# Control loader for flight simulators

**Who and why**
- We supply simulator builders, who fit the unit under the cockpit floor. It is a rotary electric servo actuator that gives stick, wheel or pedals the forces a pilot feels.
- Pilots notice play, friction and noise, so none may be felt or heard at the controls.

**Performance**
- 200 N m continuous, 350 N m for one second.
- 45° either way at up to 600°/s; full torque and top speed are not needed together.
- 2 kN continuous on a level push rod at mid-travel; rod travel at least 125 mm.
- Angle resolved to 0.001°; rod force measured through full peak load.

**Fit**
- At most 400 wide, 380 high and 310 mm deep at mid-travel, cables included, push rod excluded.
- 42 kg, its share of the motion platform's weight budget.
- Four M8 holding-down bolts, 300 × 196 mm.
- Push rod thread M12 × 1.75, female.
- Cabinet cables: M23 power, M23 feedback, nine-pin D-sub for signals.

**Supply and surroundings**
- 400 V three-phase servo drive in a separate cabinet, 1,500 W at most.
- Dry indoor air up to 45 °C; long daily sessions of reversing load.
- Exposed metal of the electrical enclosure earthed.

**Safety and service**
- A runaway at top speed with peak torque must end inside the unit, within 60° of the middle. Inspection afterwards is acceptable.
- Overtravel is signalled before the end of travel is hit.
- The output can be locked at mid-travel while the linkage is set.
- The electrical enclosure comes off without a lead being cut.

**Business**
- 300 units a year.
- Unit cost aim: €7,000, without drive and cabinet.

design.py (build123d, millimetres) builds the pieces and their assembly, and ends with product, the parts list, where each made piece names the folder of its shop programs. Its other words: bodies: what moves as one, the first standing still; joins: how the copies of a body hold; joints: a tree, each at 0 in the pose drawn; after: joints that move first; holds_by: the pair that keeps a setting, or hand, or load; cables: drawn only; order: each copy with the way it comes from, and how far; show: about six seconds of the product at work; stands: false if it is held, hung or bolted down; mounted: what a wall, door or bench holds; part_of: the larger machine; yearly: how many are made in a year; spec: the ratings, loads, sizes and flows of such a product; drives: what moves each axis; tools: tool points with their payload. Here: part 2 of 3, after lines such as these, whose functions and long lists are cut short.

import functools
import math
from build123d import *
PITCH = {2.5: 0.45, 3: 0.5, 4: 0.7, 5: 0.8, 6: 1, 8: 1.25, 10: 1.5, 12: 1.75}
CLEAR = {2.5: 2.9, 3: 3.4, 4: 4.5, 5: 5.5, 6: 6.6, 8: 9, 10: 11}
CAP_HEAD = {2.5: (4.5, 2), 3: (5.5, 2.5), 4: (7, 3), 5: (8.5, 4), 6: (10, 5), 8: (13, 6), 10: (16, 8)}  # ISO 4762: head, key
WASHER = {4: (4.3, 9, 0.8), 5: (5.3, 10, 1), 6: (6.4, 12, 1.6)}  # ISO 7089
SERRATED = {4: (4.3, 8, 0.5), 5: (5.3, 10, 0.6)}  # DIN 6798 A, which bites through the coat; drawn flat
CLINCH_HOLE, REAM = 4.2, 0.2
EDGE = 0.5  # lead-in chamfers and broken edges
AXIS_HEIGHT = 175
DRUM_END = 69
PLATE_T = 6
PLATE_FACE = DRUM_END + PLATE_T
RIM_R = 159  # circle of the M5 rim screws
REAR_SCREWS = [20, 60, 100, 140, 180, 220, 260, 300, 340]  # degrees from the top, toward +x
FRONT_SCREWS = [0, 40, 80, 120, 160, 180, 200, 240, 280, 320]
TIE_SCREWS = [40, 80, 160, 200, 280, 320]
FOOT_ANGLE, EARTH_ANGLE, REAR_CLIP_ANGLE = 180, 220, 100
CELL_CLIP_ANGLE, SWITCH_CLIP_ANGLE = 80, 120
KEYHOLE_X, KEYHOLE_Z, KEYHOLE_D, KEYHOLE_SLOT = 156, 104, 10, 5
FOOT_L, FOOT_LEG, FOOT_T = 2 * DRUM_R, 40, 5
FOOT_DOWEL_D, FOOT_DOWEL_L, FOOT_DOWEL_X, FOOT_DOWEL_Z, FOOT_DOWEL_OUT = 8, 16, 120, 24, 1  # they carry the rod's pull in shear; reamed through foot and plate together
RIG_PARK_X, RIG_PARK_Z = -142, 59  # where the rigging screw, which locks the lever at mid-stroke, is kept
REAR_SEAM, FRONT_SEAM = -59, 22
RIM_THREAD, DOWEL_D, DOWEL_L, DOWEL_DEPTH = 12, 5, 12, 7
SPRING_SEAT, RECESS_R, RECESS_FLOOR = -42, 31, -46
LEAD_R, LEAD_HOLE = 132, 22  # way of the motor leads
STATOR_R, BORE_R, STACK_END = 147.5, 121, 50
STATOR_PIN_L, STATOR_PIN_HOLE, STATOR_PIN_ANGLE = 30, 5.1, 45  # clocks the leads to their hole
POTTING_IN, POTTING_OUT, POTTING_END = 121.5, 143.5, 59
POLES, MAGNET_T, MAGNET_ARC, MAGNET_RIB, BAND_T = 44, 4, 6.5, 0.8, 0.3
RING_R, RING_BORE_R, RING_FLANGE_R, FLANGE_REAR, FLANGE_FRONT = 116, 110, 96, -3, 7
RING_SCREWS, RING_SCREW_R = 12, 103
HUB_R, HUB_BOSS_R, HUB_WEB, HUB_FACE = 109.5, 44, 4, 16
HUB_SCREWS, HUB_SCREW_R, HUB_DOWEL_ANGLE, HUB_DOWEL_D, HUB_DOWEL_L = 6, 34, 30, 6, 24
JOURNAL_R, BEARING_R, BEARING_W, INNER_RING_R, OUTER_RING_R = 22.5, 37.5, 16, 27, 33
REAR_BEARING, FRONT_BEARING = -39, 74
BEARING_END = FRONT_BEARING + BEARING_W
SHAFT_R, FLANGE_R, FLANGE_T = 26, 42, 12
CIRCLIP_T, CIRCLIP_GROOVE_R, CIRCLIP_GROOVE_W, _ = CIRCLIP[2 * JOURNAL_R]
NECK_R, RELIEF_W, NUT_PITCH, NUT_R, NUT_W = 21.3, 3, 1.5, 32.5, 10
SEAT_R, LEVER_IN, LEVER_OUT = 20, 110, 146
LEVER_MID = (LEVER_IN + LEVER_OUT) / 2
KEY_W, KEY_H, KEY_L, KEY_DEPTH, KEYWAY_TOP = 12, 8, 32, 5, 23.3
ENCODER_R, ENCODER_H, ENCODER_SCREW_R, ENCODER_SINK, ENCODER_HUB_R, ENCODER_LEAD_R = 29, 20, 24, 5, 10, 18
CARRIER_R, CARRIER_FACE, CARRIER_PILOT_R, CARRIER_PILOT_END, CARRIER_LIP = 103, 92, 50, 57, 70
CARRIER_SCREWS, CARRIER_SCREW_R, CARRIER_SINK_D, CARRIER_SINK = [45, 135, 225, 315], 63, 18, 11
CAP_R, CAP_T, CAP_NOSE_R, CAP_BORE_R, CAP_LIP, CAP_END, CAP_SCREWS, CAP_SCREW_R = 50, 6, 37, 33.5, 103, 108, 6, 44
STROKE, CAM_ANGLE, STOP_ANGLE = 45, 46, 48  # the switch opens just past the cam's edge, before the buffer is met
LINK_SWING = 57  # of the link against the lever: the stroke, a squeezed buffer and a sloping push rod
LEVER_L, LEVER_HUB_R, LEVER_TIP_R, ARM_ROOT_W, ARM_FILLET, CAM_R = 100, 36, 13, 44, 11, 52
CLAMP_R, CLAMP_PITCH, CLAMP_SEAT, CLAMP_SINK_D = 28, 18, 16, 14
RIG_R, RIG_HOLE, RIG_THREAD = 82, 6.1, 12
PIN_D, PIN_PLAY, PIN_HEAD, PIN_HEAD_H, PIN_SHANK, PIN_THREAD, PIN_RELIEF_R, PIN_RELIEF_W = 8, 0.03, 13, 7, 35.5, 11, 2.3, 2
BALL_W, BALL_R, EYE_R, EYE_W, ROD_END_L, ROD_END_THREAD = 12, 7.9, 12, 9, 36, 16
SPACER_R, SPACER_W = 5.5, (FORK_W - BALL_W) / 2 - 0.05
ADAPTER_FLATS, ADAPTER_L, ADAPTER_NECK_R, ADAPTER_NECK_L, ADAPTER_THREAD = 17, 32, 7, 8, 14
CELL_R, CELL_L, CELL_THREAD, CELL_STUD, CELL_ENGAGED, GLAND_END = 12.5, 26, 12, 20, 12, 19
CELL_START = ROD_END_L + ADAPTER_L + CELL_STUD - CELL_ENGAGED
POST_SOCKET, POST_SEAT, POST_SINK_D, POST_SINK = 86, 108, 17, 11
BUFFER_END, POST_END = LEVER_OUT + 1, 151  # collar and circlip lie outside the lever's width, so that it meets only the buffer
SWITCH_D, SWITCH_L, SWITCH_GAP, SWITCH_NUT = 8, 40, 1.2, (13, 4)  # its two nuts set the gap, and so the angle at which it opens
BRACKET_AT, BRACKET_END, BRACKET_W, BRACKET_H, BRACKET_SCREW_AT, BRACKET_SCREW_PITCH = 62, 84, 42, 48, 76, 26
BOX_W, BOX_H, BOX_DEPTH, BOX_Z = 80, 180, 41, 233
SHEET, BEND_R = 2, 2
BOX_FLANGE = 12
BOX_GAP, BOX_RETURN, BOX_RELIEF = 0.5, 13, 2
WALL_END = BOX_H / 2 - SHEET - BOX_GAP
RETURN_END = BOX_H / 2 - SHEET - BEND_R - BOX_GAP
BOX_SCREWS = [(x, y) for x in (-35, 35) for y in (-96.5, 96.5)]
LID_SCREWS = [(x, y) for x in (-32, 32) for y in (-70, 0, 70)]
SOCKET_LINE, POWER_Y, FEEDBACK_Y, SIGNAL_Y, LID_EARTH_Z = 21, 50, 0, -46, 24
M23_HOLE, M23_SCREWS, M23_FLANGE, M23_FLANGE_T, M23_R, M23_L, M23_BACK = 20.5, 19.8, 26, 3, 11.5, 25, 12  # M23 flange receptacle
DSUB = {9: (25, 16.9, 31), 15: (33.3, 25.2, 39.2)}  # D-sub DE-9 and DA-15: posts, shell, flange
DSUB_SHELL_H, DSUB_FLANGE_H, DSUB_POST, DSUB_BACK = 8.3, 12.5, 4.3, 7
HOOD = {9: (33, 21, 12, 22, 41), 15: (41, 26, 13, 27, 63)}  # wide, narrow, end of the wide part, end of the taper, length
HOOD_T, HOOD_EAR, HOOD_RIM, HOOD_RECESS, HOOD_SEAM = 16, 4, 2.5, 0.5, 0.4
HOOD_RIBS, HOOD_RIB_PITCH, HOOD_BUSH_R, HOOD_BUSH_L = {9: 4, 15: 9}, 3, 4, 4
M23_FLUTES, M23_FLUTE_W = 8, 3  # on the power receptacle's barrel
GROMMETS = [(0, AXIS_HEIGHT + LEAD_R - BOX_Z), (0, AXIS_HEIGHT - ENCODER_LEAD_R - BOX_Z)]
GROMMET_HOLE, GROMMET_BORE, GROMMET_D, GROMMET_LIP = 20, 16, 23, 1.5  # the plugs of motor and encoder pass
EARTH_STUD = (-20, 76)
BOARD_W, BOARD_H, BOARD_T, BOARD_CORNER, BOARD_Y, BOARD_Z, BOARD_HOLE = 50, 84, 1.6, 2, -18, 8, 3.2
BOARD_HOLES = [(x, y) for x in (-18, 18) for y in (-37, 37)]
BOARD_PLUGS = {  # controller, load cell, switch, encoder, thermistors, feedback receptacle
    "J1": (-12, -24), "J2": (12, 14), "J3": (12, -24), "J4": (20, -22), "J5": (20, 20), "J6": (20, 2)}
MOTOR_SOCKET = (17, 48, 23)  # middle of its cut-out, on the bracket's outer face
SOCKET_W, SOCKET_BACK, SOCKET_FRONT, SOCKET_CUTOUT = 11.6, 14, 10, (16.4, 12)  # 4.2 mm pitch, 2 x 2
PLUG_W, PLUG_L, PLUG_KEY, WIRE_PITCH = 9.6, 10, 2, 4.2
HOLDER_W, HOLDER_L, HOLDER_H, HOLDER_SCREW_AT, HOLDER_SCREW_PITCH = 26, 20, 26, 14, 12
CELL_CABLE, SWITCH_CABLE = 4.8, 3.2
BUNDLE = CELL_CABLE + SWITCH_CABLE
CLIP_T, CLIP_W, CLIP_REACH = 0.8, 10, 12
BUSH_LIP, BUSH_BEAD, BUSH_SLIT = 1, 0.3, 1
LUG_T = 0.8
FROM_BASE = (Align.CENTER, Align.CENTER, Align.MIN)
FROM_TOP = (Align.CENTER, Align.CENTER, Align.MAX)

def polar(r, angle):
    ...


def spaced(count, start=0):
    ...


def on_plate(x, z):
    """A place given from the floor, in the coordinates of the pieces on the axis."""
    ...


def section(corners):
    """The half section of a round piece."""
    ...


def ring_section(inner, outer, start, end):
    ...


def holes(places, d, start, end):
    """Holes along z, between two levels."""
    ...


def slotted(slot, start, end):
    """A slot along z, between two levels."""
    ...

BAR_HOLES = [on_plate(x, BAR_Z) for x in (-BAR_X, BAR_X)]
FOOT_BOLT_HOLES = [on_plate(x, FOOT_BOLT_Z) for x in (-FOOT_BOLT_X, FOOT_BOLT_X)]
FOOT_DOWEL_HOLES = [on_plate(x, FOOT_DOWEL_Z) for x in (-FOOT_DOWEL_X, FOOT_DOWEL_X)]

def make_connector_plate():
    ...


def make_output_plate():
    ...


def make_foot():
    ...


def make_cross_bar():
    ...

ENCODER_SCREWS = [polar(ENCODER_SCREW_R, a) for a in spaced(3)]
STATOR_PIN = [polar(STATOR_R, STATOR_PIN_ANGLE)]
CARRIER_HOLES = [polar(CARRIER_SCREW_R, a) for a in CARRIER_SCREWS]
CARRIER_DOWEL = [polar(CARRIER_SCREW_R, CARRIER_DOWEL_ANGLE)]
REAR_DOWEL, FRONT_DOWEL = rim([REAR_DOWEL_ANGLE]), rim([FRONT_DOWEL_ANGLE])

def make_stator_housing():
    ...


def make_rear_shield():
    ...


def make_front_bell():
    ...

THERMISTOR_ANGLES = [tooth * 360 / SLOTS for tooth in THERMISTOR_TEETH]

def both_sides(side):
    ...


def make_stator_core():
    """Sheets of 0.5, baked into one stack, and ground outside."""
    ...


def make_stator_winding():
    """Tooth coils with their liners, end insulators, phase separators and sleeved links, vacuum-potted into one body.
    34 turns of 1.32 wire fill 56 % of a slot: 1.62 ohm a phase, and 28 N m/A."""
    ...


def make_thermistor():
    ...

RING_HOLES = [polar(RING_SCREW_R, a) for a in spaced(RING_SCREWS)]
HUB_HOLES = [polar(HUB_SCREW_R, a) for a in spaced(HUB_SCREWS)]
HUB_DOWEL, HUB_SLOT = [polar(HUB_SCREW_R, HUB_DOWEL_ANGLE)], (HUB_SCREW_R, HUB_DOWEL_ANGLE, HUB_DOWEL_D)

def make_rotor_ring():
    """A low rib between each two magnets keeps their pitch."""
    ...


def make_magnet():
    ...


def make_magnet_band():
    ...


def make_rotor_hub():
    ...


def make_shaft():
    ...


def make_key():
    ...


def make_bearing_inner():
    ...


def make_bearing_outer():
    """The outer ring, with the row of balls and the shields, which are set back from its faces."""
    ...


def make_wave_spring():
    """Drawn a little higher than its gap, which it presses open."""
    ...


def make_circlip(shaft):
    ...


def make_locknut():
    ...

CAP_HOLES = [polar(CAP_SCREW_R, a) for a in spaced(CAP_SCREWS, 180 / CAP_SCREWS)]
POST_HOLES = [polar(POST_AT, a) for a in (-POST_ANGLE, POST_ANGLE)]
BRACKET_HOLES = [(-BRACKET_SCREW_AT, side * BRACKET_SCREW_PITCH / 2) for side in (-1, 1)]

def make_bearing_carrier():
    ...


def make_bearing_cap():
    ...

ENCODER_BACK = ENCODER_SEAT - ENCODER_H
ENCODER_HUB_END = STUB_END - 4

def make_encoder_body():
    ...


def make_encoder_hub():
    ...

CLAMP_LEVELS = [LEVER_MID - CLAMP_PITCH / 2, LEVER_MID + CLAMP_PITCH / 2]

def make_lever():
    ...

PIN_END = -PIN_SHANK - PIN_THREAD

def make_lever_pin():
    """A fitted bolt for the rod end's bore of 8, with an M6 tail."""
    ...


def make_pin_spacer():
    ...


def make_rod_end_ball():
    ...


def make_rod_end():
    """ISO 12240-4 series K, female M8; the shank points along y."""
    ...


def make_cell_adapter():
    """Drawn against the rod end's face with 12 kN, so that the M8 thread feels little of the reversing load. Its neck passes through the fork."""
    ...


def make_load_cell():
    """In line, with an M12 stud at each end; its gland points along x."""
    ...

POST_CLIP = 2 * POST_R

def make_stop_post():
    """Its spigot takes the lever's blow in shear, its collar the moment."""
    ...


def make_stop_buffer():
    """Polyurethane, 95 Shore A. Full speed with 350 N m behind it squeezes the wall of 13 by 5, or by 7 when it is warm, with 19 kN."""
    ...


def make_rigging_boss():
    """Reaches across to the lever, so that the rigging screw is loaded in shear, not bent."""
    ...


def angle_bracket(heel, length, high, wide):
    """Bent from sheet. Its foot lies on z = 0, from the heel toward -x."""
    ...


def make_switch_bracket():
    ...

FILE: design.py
def make_overtravel_switch():
    with BuildPart() as switch:
        revolve(section([(0, 0), (SWITCH_D / 2, 0, EDGE), (SWITCH_D / 2, SWITCH_L - 5), (3, SWITCH_L - 5), (3, SWITCH_L, 1), (0, SWITCH_L)]), Axis.Z)
    return switch.part


# ---- Junction box
M23_HOLES = [(u * M23_SCREWS / 2, v * M23_SCREWS / 2) for u in (-1, 1) for v in (-1, 1)]
HOLDER_HOLES = [(-HOLDER_SCREW_AT, side * HOLDER_SCREW_PITCH / 2) for side in (-1, 1)]
BOARD_STANDOFFS = [(x, BOARD_Y + y) for x, y in BOARD_HOLES]
HOLDER_STANDOFFS = [(MOTOR_SOCKET[0] + across, MOTOR_SOCKET[1] + along) for along, across in HOLDER_HOLES]
STANDOFFS = BOARD_STANDOFFS + HOLDER_STANDOFFS
DSUB_SOCKETS = [(-1, SIGNAL_Y, 9), (1, SIGNAL_Y, 9), (1, FEEDBACK_Y, 15)]  # wall, height, pins


def wall(side, y):
    """On the outside of the left (-1) or right (1) wall: x runs up, z out."""
    return Plane((side * BOX_W / 2, y, SOCKET_LINE), (0, 1, 0), (side, 0, 0))


def dsub_posts(pins):
    return [(side * DSUB[pins][0] / 2, 0) for side in (-1, 1)]


def dsub_shell(pins, grow=0):
    with BuildSketch() as shell:
        Trapezoid(DSUB[pins][1] + 0.7 + 2 * grow, DSUB_SHELL_H + 2 * grow, 80)
        fillet(shell.vertices(), 2.5 + grow)
    return shell.sketch


def wall_cutouts(side):
    """The holes of one wall; x runs up the box, and y = 0 is the sockets' line."""
    shells = [(y, pins, dsub_shell(pins, 1)) for s, y, pins in DSUB_SOCKETS if s == side]
    with BuildSketch() as cuts:
        for y, pins, shell in shells:
            with Locations((y, 0)):
                add(shell)
                with Locations(*dsub_posts(pins)):
                    Circle(1.6)
        for y in (POWER_Y, FEEDBACK_Y) if side < 0 else ():
            with Locations((y, 0)):
                Circle(M23_HOLE / 2)
                with Locations(*M23_HOLES):
                    Circle(CLEAR[2.5] / 2)
    return cuts.sketch


def make_box():
    """A channel with a return lip on each wall; its floor runs on at both ends as a flange."""
    flat = BOX_W / 2 - SHEET - BEND_R
    with BuildPart() as box:
        with BuildSketch(Plane.XZ):
            with Locations((0, BOX_DEPTH / 2)):
                RectangleRounded(BOX_W, BOX_DEPTH, BEND_R + SHEET)
                RectangleRounded(BOX_W - 2 * SHEET, BOX_DEPTH - 2 * SHEET, BEND_R, mode=Mode.SUBTRACT)
            with Locations((0, BOX_DEPTH)):
                Rectangle(BOX_W - 2 * BOX_RETURN, 4 * SHEET, mode=Mode.SUBTRACT)
        extrude(amount=WALL_END, both=True)
        with Locations(*[(0, side * (RETURN_END + BOX_FLANGE / 2), BOX_DEPTH - SHEET - BEND_R) for side in (-1, 1)]):
            Box(BOX_W, BOX_FLANGE, BOX_FLANGE, align=FROM_BASE, mode=Mode.SUBTRACT)  # room for the lid's bends
        with BuildSketch():
            Rectangle(2 * flat, BOX_H)
            with Locations(*[(0, side * (WALL_END + BOX_RELIEF + BOX_FLANGE / 2)) for side in (-1, 1)]):
                RectangleRounded(BOX_W, BOX_FLANGE, BEND_R)
        extrude(amount=SHEET)
        for side in (-1, 1):
            extrude(wall(side, 0) * wall_cutouts(side), SHEET, dir=(-side, 0, 0), mode=Mode.SUBTRACT)
        holes([*BOX_SCREWS, EARTH_STUD], CLEAR[4], 0, SHEET)
        holes(GROMMETS, GROMMET_HOLE, 0, SHEET)
        holes(STANDOFFS, CLINCH_HOLE, 0, SHEET)
        holes(LID_SCREWS, CLINCH_HOLE, BOX_DEPTH - SHEET, BOX_DEPTH)
    return box.part


LID_TOP, LID_HEM = BOX_DEPTH + SHEET, SHEET + BOX_GAP


def make_lid():
    """Folded down at both ends, which close the channel."""
    with BuildPart() as lid:
        with BuildSketch(Plane.YZ):
            RectangleRounded(BOX_H, 2 * LID_TOP, BEND_R + SHEET)
            RectangleRounded(BOX_H - 2 * SHEET, 2 * BOX_DEPTH, BEND_R, mode=Mode.SUBTRACT)
            with Locations((0, LID_HEM)):
                Rectangle(2 * BOX_H, BOX_H, align=(Align.CENTER, Align.MAX), mode=Mode.SUBTRACT)
        extrude(amount=BOX_W / 2, both=True)
        holes(LID_SCREWS, CLEAR[3], BOX_DEPTH, LID_TOP)
        with Locations((0, BOX_H / 2, LID_EARTH_Z)):
            Cylinder(CLEAR[4] / 2, 4 * SHEET, rotation=(90, 0, 0), mode=Mode.SUBTRACT)
    return lid.part


def make_signal_board():
    with BuildPart() as board:
        with BuildSketch():
            RectangleRounded(BOARD_W, BOARD_H, BOARD_CORNER)
        extrude(amount=BOARD_T)
        holes(BOARD_HOLES, BOARD_HOLE, 0, BOARD_T)
    return board.part


def make_socket_bracket():
    """Holds the motor's socket with its latch toward the lid"""
    blank = angle_bracket(0, HOLDER_L, HOLDER_H, HOLDER_W)
    with BuildPart() as bracket:
        add(blank)
        holes(HOLDER_HOLES, CLEAR[3], 0, SHEET)
        with Locations((0, 0, MOTOR_SOCKET[2] - BOARD_Z)):
            Box(4 * SHEET, *SOCKET_CUTOUT, mode=Mode.SUBTRACT)
    return bracket.part


def plug_nose(play):
    """One corner is cut off, as the key."""
    with BuildSketch() as nose:
        Rectangle(PLUG_W + play, PLUG_W + play)
        chamfer(nose.vertices().sort_by_distance((PLUG_W, -PLUG_W, 0))[0], PLUG_KEY)
    return nose.sketch


def make_motor_socket():
    """Its flange lies on z = 0 and its mouth faces +z; two barbed arms snap behind the bracket"""
    half, edge, arm, barb = SOCKET_W / 2, SOCKET_CUTOUT[0] / 2 - 0.1, 0.8, 0.6
    with BuildPart() as socket:
        with BuildSketch(Plane.XZ):
            Polygon(
                (0, -SOCKET_BACK), (edge - arm, -SOCKET_BACK), (edge, 2 - SOCKET_BACK), (edge, -SHEET - 4), (edge + barb, -SHEET), (edge, -SHEET), (edge, -EDGE),
                (edge - arm, -EDGE), (edge - arm, 2 - SOCKET_BACK), (half, 2 - SOCKET_BACK), (half, 0), (edge + 2, 0), (edge + 2, 1), (half, 1),
                (half, SOCKET_FRONT), (0, SOCKET_FRONT), align=None)
            mirror(about=Plane.YZ)
        extrude(amount=half, both=True)
        slotted(plug_nose(0.2), 1, SOCKET_FRONT)
        with Locations((0, half, SOCKET_FRONT - 2)):
            Box(3, 2 * barb, 2)
    return socket.part


def make_motor_plug():
    """Its latch is drawn without the hook"""
    nose = plug_nose(0)
    with BuildPart() as plug:
        extrude(Plane.XY.offset(1) * nose, SOCKET_FRONT - 1 + PLUG_L, dir=(0, 0, 1))
        with Locations((0, PLUG_W / 2, SOCKET_FRONT + 3)):
            Box(3, 2, 2, align=(Align.CENTER, Align.MIN, Align.CENTER))
        with Locations((0, PLUG_W / 2 + 2.3, SOCKET_FRONT + 2)):
            Box(3, 1, 12)
    return plug.part


M23_BORE_R, M23_INSERT_R = 10.3, 8.5
M23_LOCK = (M23_INSERT_R - 1, M23_INSERT_R + EDGE, -8, -6)  # a bead of the insert, locked in a groove of the shell


def make_m23_shell():
    with BuildPart() as shell:
        revolve(section([
            (M23_INSERT_R, -M23_BACK), (10, -M23_BACK), (10, 0), (M23_R, 0), (M23_R, 9), (10.7, 9), (10.7, 11), (M23_R, 11), (M23_R, 18), (11, 18), (11, 19),
            (M23_R, 19), (M23_R, M23_L, EDGE), (M23_BORE_R, M23_L), (M23_BORE_R, 8), (M23_INSERT_R, 8)]), Axis.Z)
        with BuildSketch():
            RectangleRounded(M23_FLANGE, M23_FLANGE, 3)
            Circle(M23_INSERT_R, mode=Mode.SUBTRACT)
        extrude(amount=M23_FLANGE_T)
        holes(M23_HOLES, CLEAR[2.5], 0, M23_FLANGE_T)
        revolve(ring_section(*M23_LOCK), Axis.Z, mode=Mode.SUBTRACT)
    return shell.part


def make_m23_power_shell():
    plain = make_m23_shell()
    with BuildPart() as shell:
        add(plain)
        with Locations((0, 0, 14.5)), PolarLocations(M23_R, M23_FLUTES):
            Box(1.2, M23_FLUTE_W, 8, mode=Mode.SUBTRACT)
    return shell.part


def m23_insert(pins, pin_r, floor, collar):
    with BuildPart() as insert:
        revolve(section([(0, -M23_BACK), (M23_INSERT_R, -M23_BACK), (M23_INSERT_R, 8), (M23_BORE_R, 8), (M23_BORE_R, collar), (9, collar), (9, floor), (0, floor)]), Axis.Z)
        revolve(ring_section(*M23_LOCK), Axis.Z)
        with Locations(*[(x, y, floor) for x, y in pins]):
            Cylinder(pin_r, 8, align=FROM_BASE)
    return insert.part


def make_power_insert():
    return m23_insert([(0, 0)] + [polar(5.5, a) for a in spaced(5)], 1, 13, M23_L + 1)


def make_feedback_insert():
    return m23_insert([polar(2.8, a) for a in spaced(5)] + [polar(6.5, a) for a in spaced(12)], 0.5, 12, 19)


def dsub_socket(pins):
    """Mounted from inside the wall; its flange has two M3 nuts."""
    nuts = dsub_posts(pins)
    with BuildPart() as socket:
        with BuildSketch(Plane.XY.offset(-SHEET)):
            RectangleRounded(DSUB[pins][2], DSUB_FLANGE_H, 1)
        extrude(amount=-1)
        with Locations(*[(x, y, -SHEET) for x, y in nuts]):
            Cylinder(2.5, 4, align=FROM_TOP)
        extrude(Plane.XY.offset(-DSUB_BACK) * dsub_shell(pins), DSUB_BACK + DSUB_POST - 0.3, dir=(0, 0, 1))
        holes(nuts, 3, -SHEET - 4, -SHEET)
        row = (pins + 1) // 2
        holes([((k - (count - 1) / 2) * 2.77, y) for count, y in ((row, -1.42), (row - 1, 1.42)) for k in range(count)], 1.2, 0, DSUB_POST)
    return socket.part


def make_dsub_9_socket():
    return dsub_socket(9)


def make_dsub_15_socket():
    return dsub_socket(15)


def make_jack_post():
    with BuildPart() as post:
        with BuildSketch():
            RegularPolygon(2.375, 6, major_radius=False, rotation=30)
        extrude(amount=DSUB_POST)
        Cylinder(1.5, 6, align=FROM_TOP)
        holes([(0, 0)], 3, 0.5, DSUB_POST)
    return post.part


def hooded_plug(pins):
    """A hood of two halves, each with a sunk panel and ribs to grip."""
    wide, narrow, shoulder, neck, length = HOOD[pins]
    side = [(0, wide / 2), (shoulder, wide / 2), (neck, narrow / 2), (length, narrow / 2)]
    panel = [(HOOD_RIM, wide / 2 - HOOD_RIM), (shoulder - 1, wide / 2 - HOOD_RIM), (neck - 1, narrow / 2 - HOOD_RIM)]
    with BuildPart() as plug:
        with BuildSketch(Plane.XZ) as outline:
            Polygon(*[(v, u) for u, v in both_sides(side)], align=None)
            fillet(outline.vertices().group_by(Axis.Y)[-1], 4)
        extrude(amount=HOOD_T / 2, both=True)
        chamfer(plug.faces().filter_by(Axis.Y).edges(), 1)
        for way in (-1, 1):
            with BuildSketch(Plane.XZ.offset(way * HOOD_T / 2)):
                Polygon(*[(v, u) for u, v in both_sides(panel)], align=None)
                with Locations((0, (neck + length) / 2)), GridLocations(1, HOOD_RIB_PITCH, 1, HOOD_RIBS[pins]):
                    Rectangle(narrow - 2 * HOOD_RIM, HOOD_RIB_PITCH / 2)
            extrude(amount=HOOD_RECESS, both=True, mode=Mode.SUBTRACT)
        with BuildSketch(Plane.XZ):
            Rectangle(2 * wide, length, align=(Align.CENTER, Align.MIN))
            Polygon(*[(v, u) for u, v in both_sides([(u, v - HOOD_SEAM) for u, v in side])], align=None, mode=Mode.SUBTRACT)
        extrude(amount=HOOD_SEAM / 2, both=True, mode=Mode.SUBTRACT)
        extrude(dsub_shell(pins, 0.5), DSUB_POST - 0.3, dir=(0, 0, -1))
        extrude(dsub_shell(pins, 0.05), DSUB_POST, dir=(0, 0, -1), mode=Mode.SUBTRACT)
        holes(dsub_posts(pins), CLEAR[3], 0, HOOD_EAR + 1)
        holes(dsub_posts(pins), 6, HOOD_EAR + 1, length)
    return plug.part


def make_switch_plug():
    return hooded_plug(9)


def make_load_cell_plug():
    return hooded_plug(15)


def make_plug_bush(bore):
    with BuildPart() as bush:
        revolve(section([(bore / 2, 0), (HOOD_BUSH_R, 0), (HOOD_BUSH_R - EDGE, HOOD_BUSH_L), (bore / 2, HOOD_BUSH_L)]), Axis.Z)
    return bush.part


def make_grommet():
    bore, groove, lip = GROMMET_BORE / 2, GROMMET_HOLE / 2, GROMMET_D / 2
    with BuildPart() as grommet:
        revolve(section([
            (bore, -GROMMET_LIP), (lip, -GROMMET_LIP, EDGE), (lip, 0), (groove, 0), (groove, SHEET), (lip, SHEET),
            (lip, SHEET + GROMMET_LIP, EDGE), (bore, SHEET + GROMMET_LIP)]), Axis.Z)
    return grommet.part


def make_earth_lug():
    """A ring terminal; its barrel points along x."""
    with BuildPart() as lug:
        with BuildSketch():
            Circle(4)
            Rectangle(9, 3, align=(Align.MIN, Align.CENTER))
            Circle(2.15, mode=Mode.SUBTRACT)
        extrude(amount=LUG_T)
        with Locations((9, 0, 2)):
            Cylinder(1.9, 6, rotation=(0, 90, 0))
    return lug.part


def make_keyhole_grommet():
    """Slit along y, so that it goes over cables that have their plugs on."""
    bore, seat = BUNDLE / 2, KEYHOLE_D / 2
    with BuildPart() as grommet:
        revolve(section([
            (bore, -BUSH_LIP), (seat + BUSH_LIP, -BUSH_LIP, EDGE), (seat + BUSH_LIP, 0), (seat, 0), (seat, PLATE_T), (seat + BUSH_BEAD, PLATE_T),
            (seat - BUSH_BEAD, PLATE_T + BUSH_LIP), (bore, PLATE_T + BUSH_LIP)]), Axis.Z)
        Box(BUSH_SLIT, KEYHOLE_D, 3 * PLATE_T, align=(Align.CENTER, Align.MIN, Align.CENTER), mode=Mode.SUBTRACT)
    return grommet.part


def clip_eye(bore):
    return -CLIP_REACH, bore / 2 + CLIP_T + 0.1


def make_cable_clip(bore):
    """A P-clip that closes on its cable; its loop lies at -x from the screw and is open along y."""
    with BuildPart() as clip:
        with BuildSketch(Plane.XZ):
            with Locations(clip_eye(bore)):
                Circle(bore / 2 + CLIP_T)
            with Locations((-CLIP_REACH, 0)):
                Rectangle(CLIP_REACH + CLIP_W / 2, 2 * CLIP_T, align=Align.MIN)
            with Locations(clip_eye(bore)):
                Circle(bore / 2, mode=Mode.SUBTRACT)
        extrude(amount=CLIP_W / 2, both=True)
        holes([(0, 0)], CLEAR[5], 0, 2 * CLIP_T)
    return clip.part


# ---- Fasteners
def shank(d, length):
    return [(d / 2, 0), (d / 2, -length, min(0.12 * d, 0.6)), (0, -length)]


def hex_socket(key, top, depth):
    with BuildSketch(Plane.XY.offset(top)) as socket:
        RegularPolygon(key / 2, 6, major_radius=False)
    extrude(socket.sketch, -depth, mode=Mode.SUBTRACT)


@functools.cache
def make_cap_screw(d, length):
    head, key = CAP_HEAD[d]
    with BuildPart() as screw:
        revolve(section([(0, d), (head / 2, d, d / 10), (head / 2, 0), *shank(d, length)]), Axis.Z)
        hex_socket(key, d, 0.55 * d)
    return screw.part


@functools.cache
def make_button_screw():
    with BuildPart() as screw:
        revolve(section([(0, 1.65), (1.3, 1.65), (2.2, 1.1), (2.85, 0.3), (2.85, 0), *shank(3, 6)]), Axis.Z)
        hex_socket(2, 1.65, 1.1)
    return screw.part


@functools.cache
def make_nut(d, flats, height, collar=0):
    corner = flats / 2 / math.cos(math.pi / 6) + 0.1
    with BuildPart() as nut:
        with BuildSketch():
            RegularPolygon(flats / 2, 6, major_radius=False)
        extrude(amount=height)
        revolve(section([(0, 0), (corner, 0, 0.07 * flats), (corner, height, 0.07 * flats), (0, height)]), Axis.Z, mode=Mode.INTERSECT)
        Cylinder(0.45 * flats, height + collar, align=FROM_BASE)
        holes([(0, 0)], d, 0, height + collar)
    return nut.part


def make_rigging_screw():
    """Class 10.9, threaded up to its head; put in finger-tight, with the drive off."""
    with BuildPart() as screw:
        add(make_nut(6, 10, 4))
        revolve(section([(0, 4), (3, 4), *shank(6, 60)[1:]]), Axis.Z)
    return screw.part


@functools.cache
def make_washer(bore, outside, thickness):
    with BuildPart() as washer:
        revolve(ring_section(bore / 2, outside / 2, 0, thickness), Axis.Z)
    return washer.part


@functools.cache
def make_dowel(d, length):
    with BuildPart() as dowel:
        revolve(section([(0, 0), (d / 2, 0, d / 10), (d / 2, length, d / 10), (0, length)]), Axis.Z)
    return dowel.part


@functools.cache
def make_clinch_nut(d):
    with BuildPart() as nut:
        revolve(section([(d / 2, -0.9), (CLINCH_HOLE / 2, -0.9), (CLINCH_HOLE / 2, 0), (3.15, 0), (3.15, 1.5), (d / 2, 1.5)]), Axis.Z)
    return nut.part


def make_standoff():
    with BuildPart() as standoff:
        revolve(ring_section(1.5, CLINCH_HOLE / 2, 0, BOARD_Z), Axis.Z)
    return standoff.part


# ---- Places
MOTOR = Location(Plane((0, 0, AXIS_HEIGHT), (0, 0, 1), (0, 1, 0)))
BOX = Location(Plane((0, -PLATE_FACE, BOX_Z), (1, 0, 0), (0, -1, 0)))
OVER = Rot(180, 0, 0)
FOOT_FACE = PLATE_FACE + FOOT_T


def at(place, y, facing=1):
    """A place along the motor's axis, with z toward the output (1) or toward the box (-1)."""
    return MOTOR * Pos(*place, y) * (OVER if facing < 0 else Pos())


def at_rim(angle, y, facing):
    return at(polar(RIM_R, angle), y, facing)


def turned(angle):
    return MOTOR * Rot(0, 0, angle)


def on_wall(side, y, place=(0, 0), out=0):
    return BOX * Location(wall(side, y)) * Pos(*place, out)


def along_link(distance):
    return at((LEVER_L, distance), LEVER_MID) * Rot(-90, 0, 0)


def below_hub(distance):
    return at((-distance, 0), LEVER_MID) * Rot(0, -90, 0)


LID_EARTH = BOX * Pos(0, BOX_H / 2, LID_EARTH_Z) * Rot(-90, 0, 0)
FLOOR_EARTH = BOX * Pos(*EARTH_STUD, SHEET + SERRATED[4][2])
REAR_CLIP = at_rim(REAR_CLIP_ANGLE, -PLATE_FACE, -1) * Rot(0, 0, -90)
CELL_CLIP = at_rim(CELL_CLIP_ANGLE, PLATE_FACE, 1) * Rot(0, 0, 90)
SWITCH_CLIP = at_rim(SWITCH_CLIP_ANGLE, PLATE_FACE, 1)
IN_HOLDER = BOX * Location(Plane(MOTOR_SOCKET, (-1, 0, 0), (0, 1, 0)))
REAR_HEADS = [a for a in REAR_SCREWS if a not in (FOOT_ANGLE, EARTH_ANGLE, REAR_CLIP_ANGLE)]
FRONT_HEADS = [(a, PLATE_FACE + 2 * CLIP_T * (a in (CELL_CLIP_ANGLE, SWITCH_CLIP_ANGLE))) for a in FRONT_SCREWS if a != FOOT_ANGLE]

if __name__ == "__main__":
    foot, cross_bar, thermistor, magnet, post_clip = make_foot(), make_cross_bar(), make_thermistor(), make_magnet(), make_circlip(POST_CLIP)
    inner_ring, outer_ring, spacer, post, buffer = make_bearing_inner(), make_bearing_outer(), make_pin_spacer(), make_stop_post(), make_stop_buffer()
    dsub_9, jack_post, grommet, lug, bush, standoff = make_dsub_9_socket(), make_jack_post(), make_grommet(), make_earth_lug(), make_keyhole_grommet(), make_standoff()
    assembly = Compound(children=[
        at((0, 0), -PLATE_FACE) * make_connector_plate(),  # Connector plate-1
        at((0, 0), DRUM_END) * make_output_plate(),  # Output plate-1
        Pos(0, -PLATE_FACE, 0) * Rot(0, 0, 180) * foot,  # Foot-1
        Pos(0, PLATE_FACE, 0) * foot,  # Foot-2
        *[at(p, 0) * cross_bar for p in BAR_HOLES],  # Cross bar
        MOTOR * make_stator_housing(),  # Stator housing-1
        MOTOR * make_rear_shield(),  # Rear shield-1
        MOTOR * make_front_bell(),  # Front bell-1
        MOTOR * make_stator_core(),  # Stator core-1
        MOTOR * make_stator_winding(),  # Stator winding-1
        *[turned(a) * Pos(LEAD_R, 0, -POTTING_END) * thermistor for a in THERMISTOR_ANGLES],  # Thermistor
        at(*STATOR_PIN, STACK_END - STATOR_PIN_L) * make_dowel(DOWEL_D, STATOR_PIN_L),  # Stator pin-1
        MOTOR * make_shaft(),  # Shaft-1
        MOTOR * make_rotor_hub(),  # Rotor hub-1
        MOTOR * make_rotor_ring(),  # Rotor ring-1
        *[turned(a) * magnet for a in spaced(POLES)],  # Rotor magnet
        MOTOR * make_magnet_band(),  # Magnet band-1
        *[at((0, 0), y) * inner_ring for y in (REAR_BEARING, FRONT_BEARING)],  # Bearing inner ring
        *[at((0, 0), y) * outer_ring for y in (REAR_BEARING, FRONT_BEARING)],  # Bearing outer ring
        at((0, 0), SPRING_SEAT) * make_wave_spring(),  # Wave spring-1
        at((0, 0), REAR_BEARING - CIRCLIP_T) * make_circlip(2 * JOURNAL_R),  # Circlip-1
        at((0, 0), BEARING_END) * make_locknut(),  # Locknut-1
        MOTOR * make_bearing_carrier(),  # Bearing carrier-1
        MOTOR * make_bearing_cap(),  # Bearing cap-1
        MOTOR * make_encoder_body(),  # Encoder body-1
        MOTOR * make_encoder_hub(),  # Encoder hub-1
        at((SEAT_R - KEY_DEPTH, 0), LEVER_MID) * make_key(),  # Key-1
        MOTOR * make_lever(),  # Lever-1
        at((LEVER_L, 0), LEVER_OUT) * make_lever_pin(),  # Lever pin-1
        *[at((LEVER_L, 0), LEVER_MID + side * (BALL_W + SPACER_W) / 2) * spacer for side in (-1, 1)],  # Pin spacer
        at((LEVER_L, 0), LEVER_MID) * make_rod_end_ball(),  # Rod end ball-1
        at((LEVER_L, 0), LEVER_MID) * make_rod_end(),  # Rod end-1
        along_link(ROD_END_L) * make_cell_adapter(),  # Cell adapter-1
        along_link(CELL_START) * make_load_cell(),  # Load cell-1
        *[at(p, 0) * post for p in POST_HOLES],  # Stop post
        *[at(p, 0) * buffer for p in POST_HOLES],  # Stop buffer
        at((RIG_R, 0), 0) * make_rigging_boss(),  # Rigging boss-1
        at((0, 0), CARRIER_FACE) * make_switch_bracket(),  # Switch bracket-1
        below_hub(CAM_R + SWITCH_GAP) * make_overtravel_switch(),  # Overtravel switch-1
        BOX * make_box(),  # Box-1
        BOX * make_lid(),  # Lid-1
        BOX * Pos(0, BOARD_Y, BOARD_Z) * make_signal_board(),  # Signal board-1
        BOX * Pos(*MOTOR_SOCKET[:2], BOARD_Z) * Rot(0, 0, 90) * make_socket_bracket(),  # Socket bracket-1
        IN_HOLDER * make_motor_socket(),  # Motor socket-1
        IN_HOLDER * make_motor_plug(),  # Motor plug-1
        on_wall(-1, POWER_Y) * make_m23_power_shell(),  # M23 power shell-1
        on_wall(-1, FEEDBACK_Y) * make_m23_shell(),  # M23 shell-1
        on_wall(-1, POWER_Y) * make_power_insert(),  # Power insert-1
        on_wall(-1, FEEDBACK_Y) * make_feedback_insert(),  # Feedback insert-1
        *[on_wall(side, SIGNAL_Y) * dsub_9 for side in (-1, 1)],  # Dsub 9 socket
        on_wall(1, FEEDBACK_Y) * make_dsub_15_socket(),  # Dsub 15 socket-1
        *[on_wall(side, y, p) * jack_post for side, y, pins in DSUB_SOCKETS for p in dsub_posts(pins)],  # Jack post
        on_wall(1, SIGNAL_Y, out=DSUB_POST) * make_switch_plug(),  # Switch plug-1
        on_wall(1, FEEDBACK_Y, out=DSUB_POST) * make_load_cell_plug(),  # Load cell plug-1
        on_wall(1, SIGNAL_Y, out=DSUB_POST + HOOD[9][4]) * make_plug_bush(SWITCH_CABLE),  # Switch plug bush-1
        on_wall(1, FEEDBACK_Y, out=DSUB_POST + HOOD[15][4]) * make_plug_bush(CELL_CABLE),  # Load cell plug bush-1
        *[BOX * Pos(*p) * grommet for p in GROMMETS],  # Grommet
        FLOOR_EARTH * Rot(0, 0, -90) * lug,  # Earth lug-1
        LID_EARTH * Pos(0, 0, -SHEET) * OVER * Rot(0, 0, 180) * lug,  # Earth lug-2
        *[at(on_plate(KEYHOLE_X, KEYHOLE_Z), -way * PLATE_FACE, way) * Rot(0, 0, 90 - 90 * way) * bush for way in (1, -1)],  # Keyhole grommet
        REAR_CLIP * make_cable_clip(BUNDLE),  # Cable clip-1
        CELL_CLIP * make_cable_clip(CELL_CABLE),  # Load cell clip-1
        SWITCH_CLIP * make_cable_clip(SWITCH_CABLE),  # Switch clip-1
        *[BOX * Pos(*p) * standoff for p in STANDOFFS],  # Standoff
        *[at_rim(a, -DRUM_END, -1) * make_cap_screw(5, 100) for a in TIE_SCREWS],  # Tie screw
        *[at_rim(a, -PLATE_FACE, -1) * make_cap_screw(5, 25) for a in REAR_HEADS],  # Rear rim screw
        REAR_CLIP * Pos(0, 0, 2 * CLIP_T) * make_washer(*WASHER[5]),  # Clip washer-1
        REAR_CLIP * Pos(0, 0, 2 * CLIP_T + WASHER[5][2]) * make_cap_screw(5, 25),  # Clip screw-1
        at_rim(FOOT_ANGLE, -FOOT_FACE, -1) * make_cap_screw(5, 30),  # Rear foot screw-1
        at_rim(EARTH_ANGLE, -PLATE_FACE, -1) * make_washer(*SERRATED[5]),  # Earth washer-1
        at_rim(EARTH_ANGLE, -PLATE_FACE - SERRATED[5][2], -1) * make_cap_screw(5, 25),  # Earth screw-1
        *[at_rim(a, y, 1) * make_cap_screw(5, 16) for a, y in FRONT_HEADS],  # Front rim screw
        at_rim(FOOT_ANGLE, FOOT_FACE, 1) * make_cap_screw(5, 20),  # Front foot screw-1
        *[at(p, side * FOOT_FACE, side) * make_washer(*WASHER[6]) for side in (-1, 1) for p in FOOT_BOLT_HOLES + BAR_HOLES],  # Foot washer
        *[at(p, side * (FOOT_FACE + WASHER[6][2]), side) * make_cap_screw(6, 20) for side in (-1, 1) for p in FOOT_BOLT_HOLES],  # Foot bolt
        *[at(p, side * DRUM_END, -side) * make_nut(6, 10, 5.2) for side in (-1, 1) for p in FOOT_BOLT_HOLES],  # Foot nut
        *[at(p, side * (FOOT_FACE + FOOT_DOWEL_OUT), -side) * make_dowel(FOOT_DOWEL_D, FOOT_DOWEL_L) for side in (-1, 1) for p in FOOT_DOWEL_HOLES],  # Foot dowel
        *[at(p, side * (FOOT_FACE + WASHER[6][2]), side) * make_cap_screw(6, 25) for side in (-1, 1) for p in BAR_HOLES],  # Bar bolt
        at(on_plate(RIG_PARK_X, RIG_PARK_Z), PLATE_FACE) * make_rigging_screw(),  # Rigging screw-1
        at(on_plate(RIG_PARK_X, RIG_PARK_Z), DRUM_END, -1) * make_nut(6, 10, 5.2),  # Rigging nut-1
        *[at(p, y - DOWEL_L / 2) * make_dowel(DOWEL_D, DOWEL_L) for p, y in zip(REAR_DOWEL + FRONT_DOWEL + CARRIER_DOWEL, (REAR_SEAM, FRONT_SEAM, DRUM_END))],  # Dowel
        at(*HUB_DOWEL, 1 - FLANGE_T) * make_dowel(HUB_DOWEL_D, HUB_DOWEL_L),  # Hub dowel-1
        *[at(p, HUB_FACE) * make_cap_screw(8, 25) for p in HUB_HOLES],  # Hub screw
        *[at(p, HUB_FACE) * make_cap_screw(6, 16) for p in RING_HOLES],  # Ring screw
        *[at(p, CARRIER_FACE - CARRIER_SINK) * make_cap_screw(10, 30) for p in CARRIER_HOLES],  # Carrier screw
        *[at(p, CARRIER_FACE + CAP_T) * make_cap_screw(5, 16) for p in CAP_HOLES],  # Cap screw
        *[at(p, ENCODER_BACK + ENCODER_SINK, -1) * make_cap_screw(3, 20) for p in ENCODER_SCREWS],  # Encoder screw
        at((0, 0), ENCODER_HUB_END, -1) * make_cap_screw(5, 12),  # Encoder hub screw-1
        *[at((-CLAMP_R, -CLAMP_SEAT), y) * Rot(90, 0, 0) * make_cap_screw(8, 40) for y in CLAMP_LEVELS],  # Clamp screw
        at((LEVER_L, 0), LEVER_IN, -1) * make_washer(*WASHER[6]),  # Pin washer-1
        at((LEVER_L, 0), LEVER_IN - WASHER[6][2], -1) * make_nut(6, 10, 5.2, 1.8),  # Pin nut-1
        *[along_link(s) * make_nut(CELL_THREAD, 18, 6) for s in (ROD_END_L + ADAPTER_L, CELL_START + CELL_L)],  # Jam nut
        *[at(p, BUFFER_END) * post_clip for p in POST_HOLES],  # Post circlip
        *[at(p, POST_END - POST_SINK) * make_cap_screw(10, 70) for p in POST_HOLES],  # Post screw
        *[at(p, CARRIER_FACE + SHEET) * make_cap_screw(5, 12) for p in BRACKET_HOLES],  # Bracket screw
        *[below_hub(s) * make_nut(SWITCH_D, *SWITCH_NUT) for s in (BRACKET_AT - SWITCH_NUT[1], BRACKET_AT + SHEET)],  # Switch nut
        *[BOX * Pos(*p, SHEET) * make_washer(*WASHER[4]) for p in BOX_SCREWS],  # Box washer
        *[BOX * Pos(*p, SHEET + WASHER[4][2]) * make_cap_screw(4, 8) for p in BOX_SCREWS],  # Box screw
        FLOOR_EARTH * OVER * make_washer(*SERRATED[4]),  # Earth stud washer-1
        FLOOR_EARTH * Pos(0, 0, LUG_T) * make_cap_screw(4, 8),  # Earth stud screw-1
        LID_EARTH * make_washer(*SERRATED[4]),  # Lid earth washer-1
        LID_EARTH * Pos(0, 0, SERRATED[4][2]) * make_cap_screw(4, 8),  # Lid earth screw-1
        LID_EARTH * Pos(0, 0, -SHEET - LUG_T) * OVER * make_nut(4, 7, 3.2),  # Lid earth nut-1
        *[BOX * Pos(*p, BOX_DEPTH - SHEET) * OVER * make_clinch_nut(3) for p in LID_SCREWS],  # Lid nut
        *[BOX * Pos(*p, LID_TOP) * make_button_screw() for p in LID_SCREWS],  # Lid screw
        *[on_wall(-1, y, p, -SHEET) * OVER * make_nut(2.5, 5, 2) for y in (POWER_Y, FEEDBACK_Y) for p in M23_HOLES],  # Socket nut
        *[on_wall(-1, y, p, M23_FLANGE_T) * make_cap_screw(2.5, 8) for y in (POWER_Y, FEEDBACK_Y) for p in M23_HOLES],  # Socket screw
        *[BOX * Pos(*p, BOARD_Z + BOARD_T) * make_cap_screw(3, 6) for p in BOARD_STANDOFFS],  # Board screw
        *[BOX * Pos(*p, BOARD_Z + SHEET) * make_cap_screw(3, 6) for p in HOLDER_STANDOFFS],  # Socket bracket screw
        *[on_wall(side, y, p, DSUB_POST + HOOD_EAR + 1) * make_cap_screw(3, 8) for side, y, pins in DSUB_SOCKETS[1:] for p in dsub_posts(pins)],  # Plug screw
    ])


# ---- The product
def made(folder, material, finish):
    return {"folder": folder, "material": material, "finish": finish}


def bought(name, finish, material=None, grams=None, **more):
    return {"bought": name, "finish": finish, **({"material": material, "grams": grams} if material else {}), **more}

def thread(male, d, pitch, start, end):
    return {"male": male, "d": d, "pitch": pitch, "from": start, "to": end}


def copies(name, count, first=1):
    return [f"{name}-{k}" for k in range(first, first + count)]


def put(names, way, travel, **more):
    return {"put": [names] if isinstance(names, str) else names, "from": way, "travel": travel, **more}


def point(place, *offset):
    return list((place * Pos(*offset)).position)


def boxed(x, y, z, way):
    """A cable's point in the junction box, with its direction."""
    return ["frame", point(BOX, x, y, z), [way[0], -way[2], way[1]]]


def from_winding(up, aside):
    """A lead's way out of the potting, through shield and plate, and straight on through the grommet."""
    return [["frame", point(MOTOR, LEAD_R + up, aside, -POTTING_END), REAR], boxed(aside, GROMMETS[0][1] + up, 2 * SHEET, (0, 0, 1))]


def on_board(plug):
    """A cable's end in one of the board's sockets."""
    return boxed(BOARD_PLUGS[plug][0], BOARD_Y + BOARD_PLUGS[plug][1], BOARD_Z + BOARD_T, (0, 0, -1))


def at_contact(contact, along, way):
    """A phase's end at the back of the motor's socket or plug."""
    return ["frame", point(IN_HOLDER, *[side * WIRE_PITCH / 2 for side in contact], along), way]


PHASES = [(-1, (1, -1), "brown plastic"), (0, (-1, -1), "black plastic"), (1, (-1, 1), "grey plastic")]  # lane, contact
BLACK, DARK, BRIGHT, NICKEL = "#232428 paint", "blackened steel", "zinc steel", "nickel"
AL, STEEL = "aluminium 6061-T6", "alloy steel 42CrMo4"
FRONT, REAR, UP, DOWN, LEFT, RIGHT = [0, 1, 0], [0, -1, 0], [0, 0, 1], [0, 0, -1], [-1, 0, 0], [1, 0, 0]
STATOR = "frameless torque motor 295 x 242 x 100, 200 N m, 400 V: stator, potted, class H, in star, with a triple PTC 150 C to DIN 44082"
ROTOR = "frameless torque motor 295 x 242 x 100, 200 N m, 400 V: rotor, 44 poles of N42SH, banded"
CONNECTOR = "keyed and latched wire-to-wire connector, 2 x 2 at 4.2 mm, 600 V 13 A, 125 C, with panel snaps"
SWITCH_PLUG, CELL_PLUG = "D-sub DE-9 plug in a metal hood", "D-sub DA-15 plug in a metal hood"
BEARING = "deep-groove ball bearing 6009-2Z, 45 x 75 x 16"
ENCODER = "absolute inductive rotary encoder, 19 bit, 58 mm, bearingless, 5 V, to 115 C"
ROD_END = "rod end M8 female, ISO 12240-4, PTFE lined"
M23 = "M23 flange receptacle with pin insert, 630 V 28 A (power) or 17 pins (signal)"
MAGNETS = copies("Rotor magnet", POLES)
STATOR_PARTS, ROTOR_PARTS = ["Stator core-1", "Stator winding-1", *copies("Thermistor", 3)], ["Rotor ring-1", *MAGNETS, "Magnet band-1"]
PIN_AT = [0, LEVER_MID, AXIS_HEIGHT + LEVER_L]
M23_CONTACTS = M23_BACK - BOX_W / 2


def through_clip(place, bore, way, aside=0):
    """A cable's points at both edges of a P-clip."""
    x, z = clip_eye(bore)
    return [["frame", list(Vector(point(place, x + aside, 0, z)) + Vector(way) * end * CLIP_W / 2), way] for end in (-1, 1)]


def beside_drum(high):
    """A sensor cable's way through the near P-clip and both keyholes, so far above their middle."""
    clip = through_clip(REAR_CLIP, BUNDLE, DOWN, -high)
    x, y, _ = clip[-1][1]
    return [
        *clip, ["frame", [x - high + 2, y - 6, KEYHOLE_Z + high + 11], [0.4, 0, -1]],
        *[["frame", [KEYHOLE_X, side * (PLATE_FACE + BUSH_LIP), KEYHOLE_Z + high], FRONT] for side in (-1, 1)]]


def dsub_nuts(pins):
    return [thread(False, 3, PITCH[3], [x, y, -SHEET], [x, y, -SHEET - 4]) for x, y in dsub_posts(pins)]


product = {
    "name": "Rotary direct-drive control loader, 200 N m",
    "yearly": 300,
    "pieces": {
        "Connector plate": made("connector_plate", AL, BLACK),
        "Output plate": made("output_plate", AL, BLACK),
        "Foot": made("foot", AL, BLACK),
        "Cross bar": made("cross_bar", AL, "#33353b anodised aluminium"),
        "Stator housing": made("stator_housing", AL, BLACK),
        "Rear shield": made("rear_shield", "aluminium A356", BLACK),  # the foundry treats it to T6, which no step names
        "Front bell": made("front_bell", "aluminium A356", BLACK),  # T6 likewise
        "Shaft": made("shaft", STEEL, "steel"),
        "Rotor hub": made("rotor_hub", AL, "aluminium"),
        "Bearing carrier": made("bearing_carrier", AL, BLACK),
        "Bearing cap": made("bearing_cap", AL, BLACK),
        "Lever": made("lever", STEEL, BRIGHT),
        "Lever pin": {**made("lever_pin", STEEL, DARK), "threads": [thread(True, 6, PITCH[6], [0, 0, -PIN_SHANK - PIN_RELIEF_W], [0, 0, PIN_END])]},
        "Cell adapter": made("cell_adapter", STEEL, DARK),
        "Pin spacer": made("pin_spacer", "brass C360", "brass"),
        "Stop post": made("stop_post", "steel C45", BRIGHT),
        "Stop buffer": made("stop_buffer", "TPU", "#c98a2b plastic"),  # cast polyurethane, 95 Shore A
        "Rigging boss": made("rigging_boss", "steel C45", BRIGHT),
        "Switch bracket": made("switch_bracket", "steel DC01", BRIGHT),
        "Socket bracket": made("socket_bracket", "steel DC01", BRIGHT),
        "Box": made("box", "aluminium 5052-H32", BLACK),
        "Lid": made("lid", "aluminium 5052-H32", BLACK),
        "Signal board": made("signal_board", "FR4", "green plastic"),
        "Stator core": bought(STATOR, "steel", "steel", 10840),
        "Stator winding": bought(STATOR, "#8a4a2a plastic", "copper", 5800),
        "Thermistor": bought(STATOR, "blue plastic", "plastic", 0.1),
        "Rotor ring": bought(ROTOR, "steel", "steel", 4120, threads=[thread(False, 6, PITCH[6], [*p, FLANGE_FRONT], [*p, FLANGE_REAR]) for p in RING_HOLES]),
        "Rotor magnet": bought(ROTOR, NICKEL, "NdFeB", 40),
        "Magnet band": bought(ROTOR, "#d9cf9a plastic", "glass fibre tape", 42),
        "Bearing inner ring": bought(BEARING, "steel", "steel", 85),
        "Bearing outer ring": bought(BEARING, "steel", "steel", 160),
        "Wave spring": bought("wave spring washer 74 x 64 x 0.6 for a bearing of 75, free height 5, 200 N at 3", DARK, "spring steel", 5, flexible=True),
        "Circlip": bought("circlip DIN 471 45 x 1.75", DARK, "spring steel", 8, flexible=True),
        "Locknut": bought("bearing locknut KMK 9 with locking insert, M45 x 1.5", "steel", "steel", 120, threads=[thread(False, 2 * JOURNAL_R, NUT_PITCH, [0, 0, 0], [0, 0, NUT_W])]),
        "Encoder body": bought(ENCODER, "aluminium", "aluminium", 100),
        "Encoder hub": bought(ENCODER, "steel", "steel", 25),
        "Key": bought("parallel key DIN 6885 A 12 x 8 x 32, C45+C", "steel", "steel", 22),
        "Rod end ball": bought(ROD_END, "steel", "steel", 10),
        "Rod end": bought(ROD_END, BRIGHT, "steel", 36, threads=[thread(False, 8, PITCH[8], [0, ROD_END_L, 0], [0, ROD_END_L - ROD_END_THREAD, 0])]),
        "Load cell": bought("in-line tension and compression load cell 10 kN, fatigue rated, 350 ohm, 2 mV/V, M12 studs", "stainless steel", "stainless steel", 115, threads=[
            thread(True, CELL_THREAD, PITCH[CELL_THREAD], [0, 0, start], [0, 0, start + length]) for start, length in ((0, -CELL_STUD), (CELL_L, CELL_STUD))]),
        "Overtravel switch": bought("inductive proximity sensor M8 x 1, 2 mm, flush, PNP, 24 V, to 120 C", NICKEL, "brass", 12, threads=[thread(True, SWITCH_D, 1, [0, 0, 0], [0, 0, SWITCH_L - 5])]),
        "Motor socket": bought(CONNECTOR, "#e9e4d4 plastic", "PA6", 3),
        "Motor plug": bought(CONNECTOR, "#e9e4d4 plastic", "PA6", 2),
        "M23 power shell": bought(M23, NICKEL, "zinc", 38),
        "M23 shell": bought(M23, NICKEL, "zinc", 38),
        "Power insert": bought(M23, "#d8342c plastic", "PA6", 12),
        "Feedback insert": bought(M23, "#b8a850 plastic", "PA6", 10),
        "Dsub 9 socket": bought("D-sub DE-9 panel socket with M3 nuts, 5 A", "#77746a plastic", "steel", 7, threads=dsub_nuts(9)),
        "Dsub 15 socket": bought("D-sub DA-15 panel socket with M3 nuts, 5 A", "#77746a plastic", "steel", 10, threads=dsub_nuts(15)),
        "Jack post": bought("D-sub jack post M3", NICKEL, "brass", 1, threads=[thread(True, 3, PITCH[3], [0, 0, 0], [0, 0, -6]), thread(False, 3, PITCH[3], [0, 0, DSUB_POST], [0, 0, 0.5])]),
        "Switch plug": bought(SWITCH_PLUG, BRIGHT, "zinc", 35),
        "Switch plug bush": bought(SWITCH_PLUG, "black rubber", "rubber", 0.2),
        "Load cell plug": bought(CELL_PLUG, NICKEL, "zinc", 60),
        "Load cell plug bush": bought(CELL_PLUG, "black rubber", "rubber", 0.2),
        "Grommet": bought("silicone rubber grommet 16 x 20 x 2", "black rubber", "silicone", 1),
        "Earth lug": bought("ring terminal M4, 1.5 mm2", "tin", "copper", 1),
        "Keyhole grommet": bought("slit rubber grommet 8 x 10 x 6", "black rubber", "rubber", 0.3),
        "Cable clip": bought("steel P-clip 8 mm, M5", BRIGHT, "steel", 3.5),
        "Load cell clip": bought("steel P-clip 4.8 mm, M5", BRIGHT, "steel", 3),
        "Switch clip": bought("steel P-clip 3.2 mm, M5", BRIGHT, "steel", 2.5),
        "Standoff": bought("STANDOFF M3x8", BRIGHT),
        "Tie screw": bought("ISO4762 M5x100", DARK),
        "Rear rim screw": bought("ISO4762 M5x25", DARK),
        "Clip washer": bought("ISO7089 M5", BRIGHT),
        "Clip screw": bought("ISO4762 M5x25", BRIGHT),
        "Rear foot screw": bought("ISO4762 M5x30", DARK),
        "Earth washer": bought("serrated washer DIN 6798 A 5.3", BRIGHT, "steel", 0.3),
        "Earth screw": bought("ISO4762 M5x25", BRIGHT),
        "Front rim screw": bought("ISO4762 M5x16", DARK),
        "Front foot screw": bought("ISO4762 M5x20", DARK),
        "Foot washer": bought("ISO7089 M6", DARK),
        "Foot bolt": bought("ISO4762 M6x20", DARK),
        "Foot nut": bought("ISO4032 M6", DARK),
        "Foot dowel": bought("ISO2338 8x16", "steel"),
        "Bar bolt": bought("ISO4762 M6x25", DARK),
        "Rigging screw": bought("ISO4017 M6x60", BRIGHT),
        "Rigging nut": bought("ISO4032 M6", BRIGHT),
        "Dowel": bought("ISO2338 5x12", "steel"),
        "Stator pin": bought("ISO2338 5x30", "steel"),
        "Hub dowel": bought("ISO2338 6x24", "steel"),
        "Hub screw": bought("ISO4762 M8x25", DARK),
        "Ring screw": bought("ISO4762 M6x16", DARK),
        "Carrier screw": bought("ISO4762 M10x30", DARK),
        "Cap screw": bought("ISO4762 M5x16", DARK),
        "Encoder screw": bought("ISO4762 M3x20", DARK),
        "Encoder hub screw": bought("ISO4762 M5x12", DARK),
        "Clamp screw": bought("ISO4762 M8x40", DARK),
        "Pin washer": bought("ISO7089 M6", BRIGHT),
        "Pin nut": bought("ISO7040 M6", BRIGHT),
        "Jam nut": bought("ISO4035 M12", BRIGHT),
        "Post circlip": bought("circlip DIN 471 24 x 1.2", DARK, "spring steel", 2, flexible=True),
        "Post screw": bought("ISO4762 M10x70", DARK),
        "Bracket screw": bought("ISO4762 M5x12", DARK),
        "Switch nut": bought("ISO4035 M8x1", NICKEL),
        "Box washer": bought("ISO7089 M4", DARK),
        "Box screw": bought("ISO4762 M4x8", DARK),
        "Earth stud screw": bought("ISO4762 M4x8", BRIGHT),
        "Earth stud washer": bought("serrated washer DIN 6798 A 4.3", BRIGHT, "steel", 0.15),
        "Lid earth washer": bought("serrated washer DIN 6798 A 4.3", DARK, "steel", 0.15),
        "Lid earth screw": bought("ISO4762 M4x8", DARK),
        "Lid earth nut": bought("ISO4032 M4", BRIGHT),
        "Lid nut": bought("CLINCH M3", BRIGHT),
        "Lid screw": bought("ISO7380 M3x6", DARK),
        "Socket nut": bought("ISO4032 M2.5", BRIGHT),
        "Socket screw": bought("ISO4762 M2.5x8", DARK),
        "Board screw": bought("ISO4762 M3x6", BRIGHT),
        "Socket bracket screw": bought("ISO4762 M3x6", BRIGHT),
        "Plug screw": bought("ISO4762 M3x8", BRIGHT),
    },
    "bodies": {
        "frame": ["Connector plate-1"],
        "rotor": ["Shaft-1", "Rotor hub-1", *ROTOR_PARTS, *copies("Bearing inner ring", 2), "Circlip-1", "Locknut-1", "Encoder hub-1",
                  "Encoder hub screw-1", "Key-1", "Lever-1", "Lever pin-1", *copies("Pin spacer", 2), "Rod end ball-1", "Pin washer-1", "Pin nut-1",
                  "Hub dowel-1", *copies("Hub screw", HUB_SCREWS), *copies("Ring screw", RING_SCREWS), *copies("Clamp screw", 2)],
        "link": ["Rod end-1", "Cell adapter-1", "Load cell-1", *copies("Jam nut", 2)],
    },
    # Black socket screws are class 12.9, and the faces that they clamp are masked from the coat.
    # Screws in tapped holes and plain nuts are set with medium threadlocker, but for the earth, plug and rigging screws.
    "joins": [
        ["Stator core-1", "Stator housing-1", "press"], ["Stator pin-1", "Stator core-1", "glue"],
        *[[name, "Shaft-1", "press"] for name in (*copies("Bearing inner ring", 2), "Hub dowel-1")],
        ["Rigging boss-1", "Bearing carrier-1", "press"], ["Motor socket-1", "Socket bracket-1", "snap"],
        ["Dowel-1", "Stator housing-1", "press"], ["Dowel-2", "Stator housing-1", "press"], ["Dowel-3", "Front bell-1", "press"],
        ["Lever-1", "Shaft-1", "clamp"],
        *[[name, piece, "press"] for first, pair in ((1, ("Connector plate-1", "Foot-1")), (3, ("Output plate-1", "Foot-2")))
          for name in copies("Foot dowel", 2, first) for piece in pair],
        *[[name, "Box-1", "press"] for name in (*copies("Standoff", len(STANDOFFS)), *copies("Lid nut", 6))],
    ],
    "joints": [
        {"name": "output", "type": "hinge", "on": "frame", "moves": "rotor", "at": [0, FRONT_BEARING + BEARING_W / 2, AXIS_HEIGHT], "axis": FRONT, "range": [-STROKE, STROKE]},
        {"name": "rod end", "type": "hinge", "on": "rotor", "moves": "link", "at": PIN_AT, "axis": FRONT, "range": [-LINK_SWING, LINK_SWING], "after": {"output": -STROKE}, "holds_by": "load"},
    ],
    # No gearing. 200 N m lose 310 W in the winding, which drum, plates and feet give off: bolted down in air of 25 C, case 75 C and winding 90 C;
    # in air of 45 C with no heat taken by the base frame, the loss grows to 351 W, and they reach 115 and 131 C.
    "drives": [{"joint": "output", "by": ["Stator core-1", "Rotor ring-1"], "rated": 200, "peak": 350, "speed": 600, "brake": False}],
    "tools": [{"on": "Lever pin-1", "at": PIN_AT, "payload_kg": 204}],
    # It stands by itself, but in use it is bolted down with four M8 under the simulator's floor, which guards lever, linkage and the hot drum.
    "stands": False,
    "mounted": copies("Foot", 2),
    "part_of": "flight simulator's control loading system",
    # Rails: motor, 3 phases to 400 V, 7.1 A (12.5 A peak), from the cabinet's fused servo drive, whose torque-off input the stop button cuts;
    # a contactor there shorts the three phases whenever the drive's torque is off;
    # encoder, 5 V 0.1 A, from the same drive; signal board, 24 V 0.08 A, from the controller; bridge, 5 V 15 mA, from the board.
    # Winding: 1.5 mm2 leads to the motor plug, and from its socket to the upper M23, which also brings the earth.
    # Encoder: to the board's J4. The three thermistors, in series: to J5. Both go on from J6 to the lower M23, and so to the drive's feedback input.
    # Load cell: DA-15 to J2. Overtravel switch: DE-9 to J3. J1 returns force and overtravel through the left DE-9.
    # Each sensor cable has all its cores in one sheath, and ends at the board in a keyed PH plug, which is not drawn
    "cables": [
        *[{"d": 2.4, "finish": colour, "through": [
            *from_winding(3 * k, 1), boxed(9 + k, GROMMETS[0][1] + 6 + 2 * k, MOTOR_SOCKET[2] - 3 + 2 * k, (1, 0, 0.4)), at_contact(contact, SOCKET_FRONT + PLUG_L, DOWN)]}
          for k, contact, colour in PHASES],
        *[{"d": 2.4, "finish": colour, "through": [
            boxed(M23_CONTACTS, POWER_Y - 3 * k, SOCKET_LINE + 3 * k, (1, 0, 0)), boxed(-6 - 3 * k, 36, SOCKET_LINE + 3 * k, (0.3, -1, 0)),
            boxed(7, 25 - 2 * k, SOCKET_LINE + 3 * k, (1, 0, 0)), at_contact(contact, -SOCKET_BACK, UP)]}
          for k, contact, colour in PHASES],
        {"d": 2.4, "finish": "#9bbf2e plastic", "through": [
            boxed(M23_CONTACTS, POWER_Y - 3, SOCKET_LINE - 5, (1, 0, 0)), boxed(-18, POWER_Y + 4, 9, (0, 1, -0.7)),
            boxed(EARTH_STUD[0], EARTH_STUD[1] - 12, SHEET + 2.5, (0, 1, 0))]},
        {"d": 2.4, "finish": "#9bbf2e plastic", "through": [
            boxed(M23_CONTACTS, POWER_Y + 3, SOCKET_LINE + 5, (1, 0, 0)), boxed(-14, 63, 33, (0, 1, 0)), boxed(-24, 77, 28, (0, 1, -0.3)),
            boxed(-12, BOX_H / 2 - SHEET - 2, LID_EARTH_Z, (1, 0, 0))]},
        {"d": 2, "finish": "blue plastic", "through": [
            *from_winding(0, -4), boxed(-2, 58, 34, (0, -1, 0.2)), boxed(8, 20, 36, (0.5, -1, 0)), on_board("J5")]},
        {"d": 4.5, "finish": "green plastic", "through": [
            boxed(*GROMMETS[1], -PLATE_FACE - ENCODER_BACK, (0, 0, 1)), boxed(*GROMMETS[1], 14, (0, 0, 1)), boxed(10, -58, 34, (0.5, 1, 0)), on_board("J4")]},
        {"d": 4.5, "finish": "green plastic", "through": [
            boxed(M23_CONTACTS, FEEDBACK_Y, SOCKET_LINE, (1, 0, 0)), boxed(2, -11, 32, (1, -0.4, 0)), on_board("J6")]},
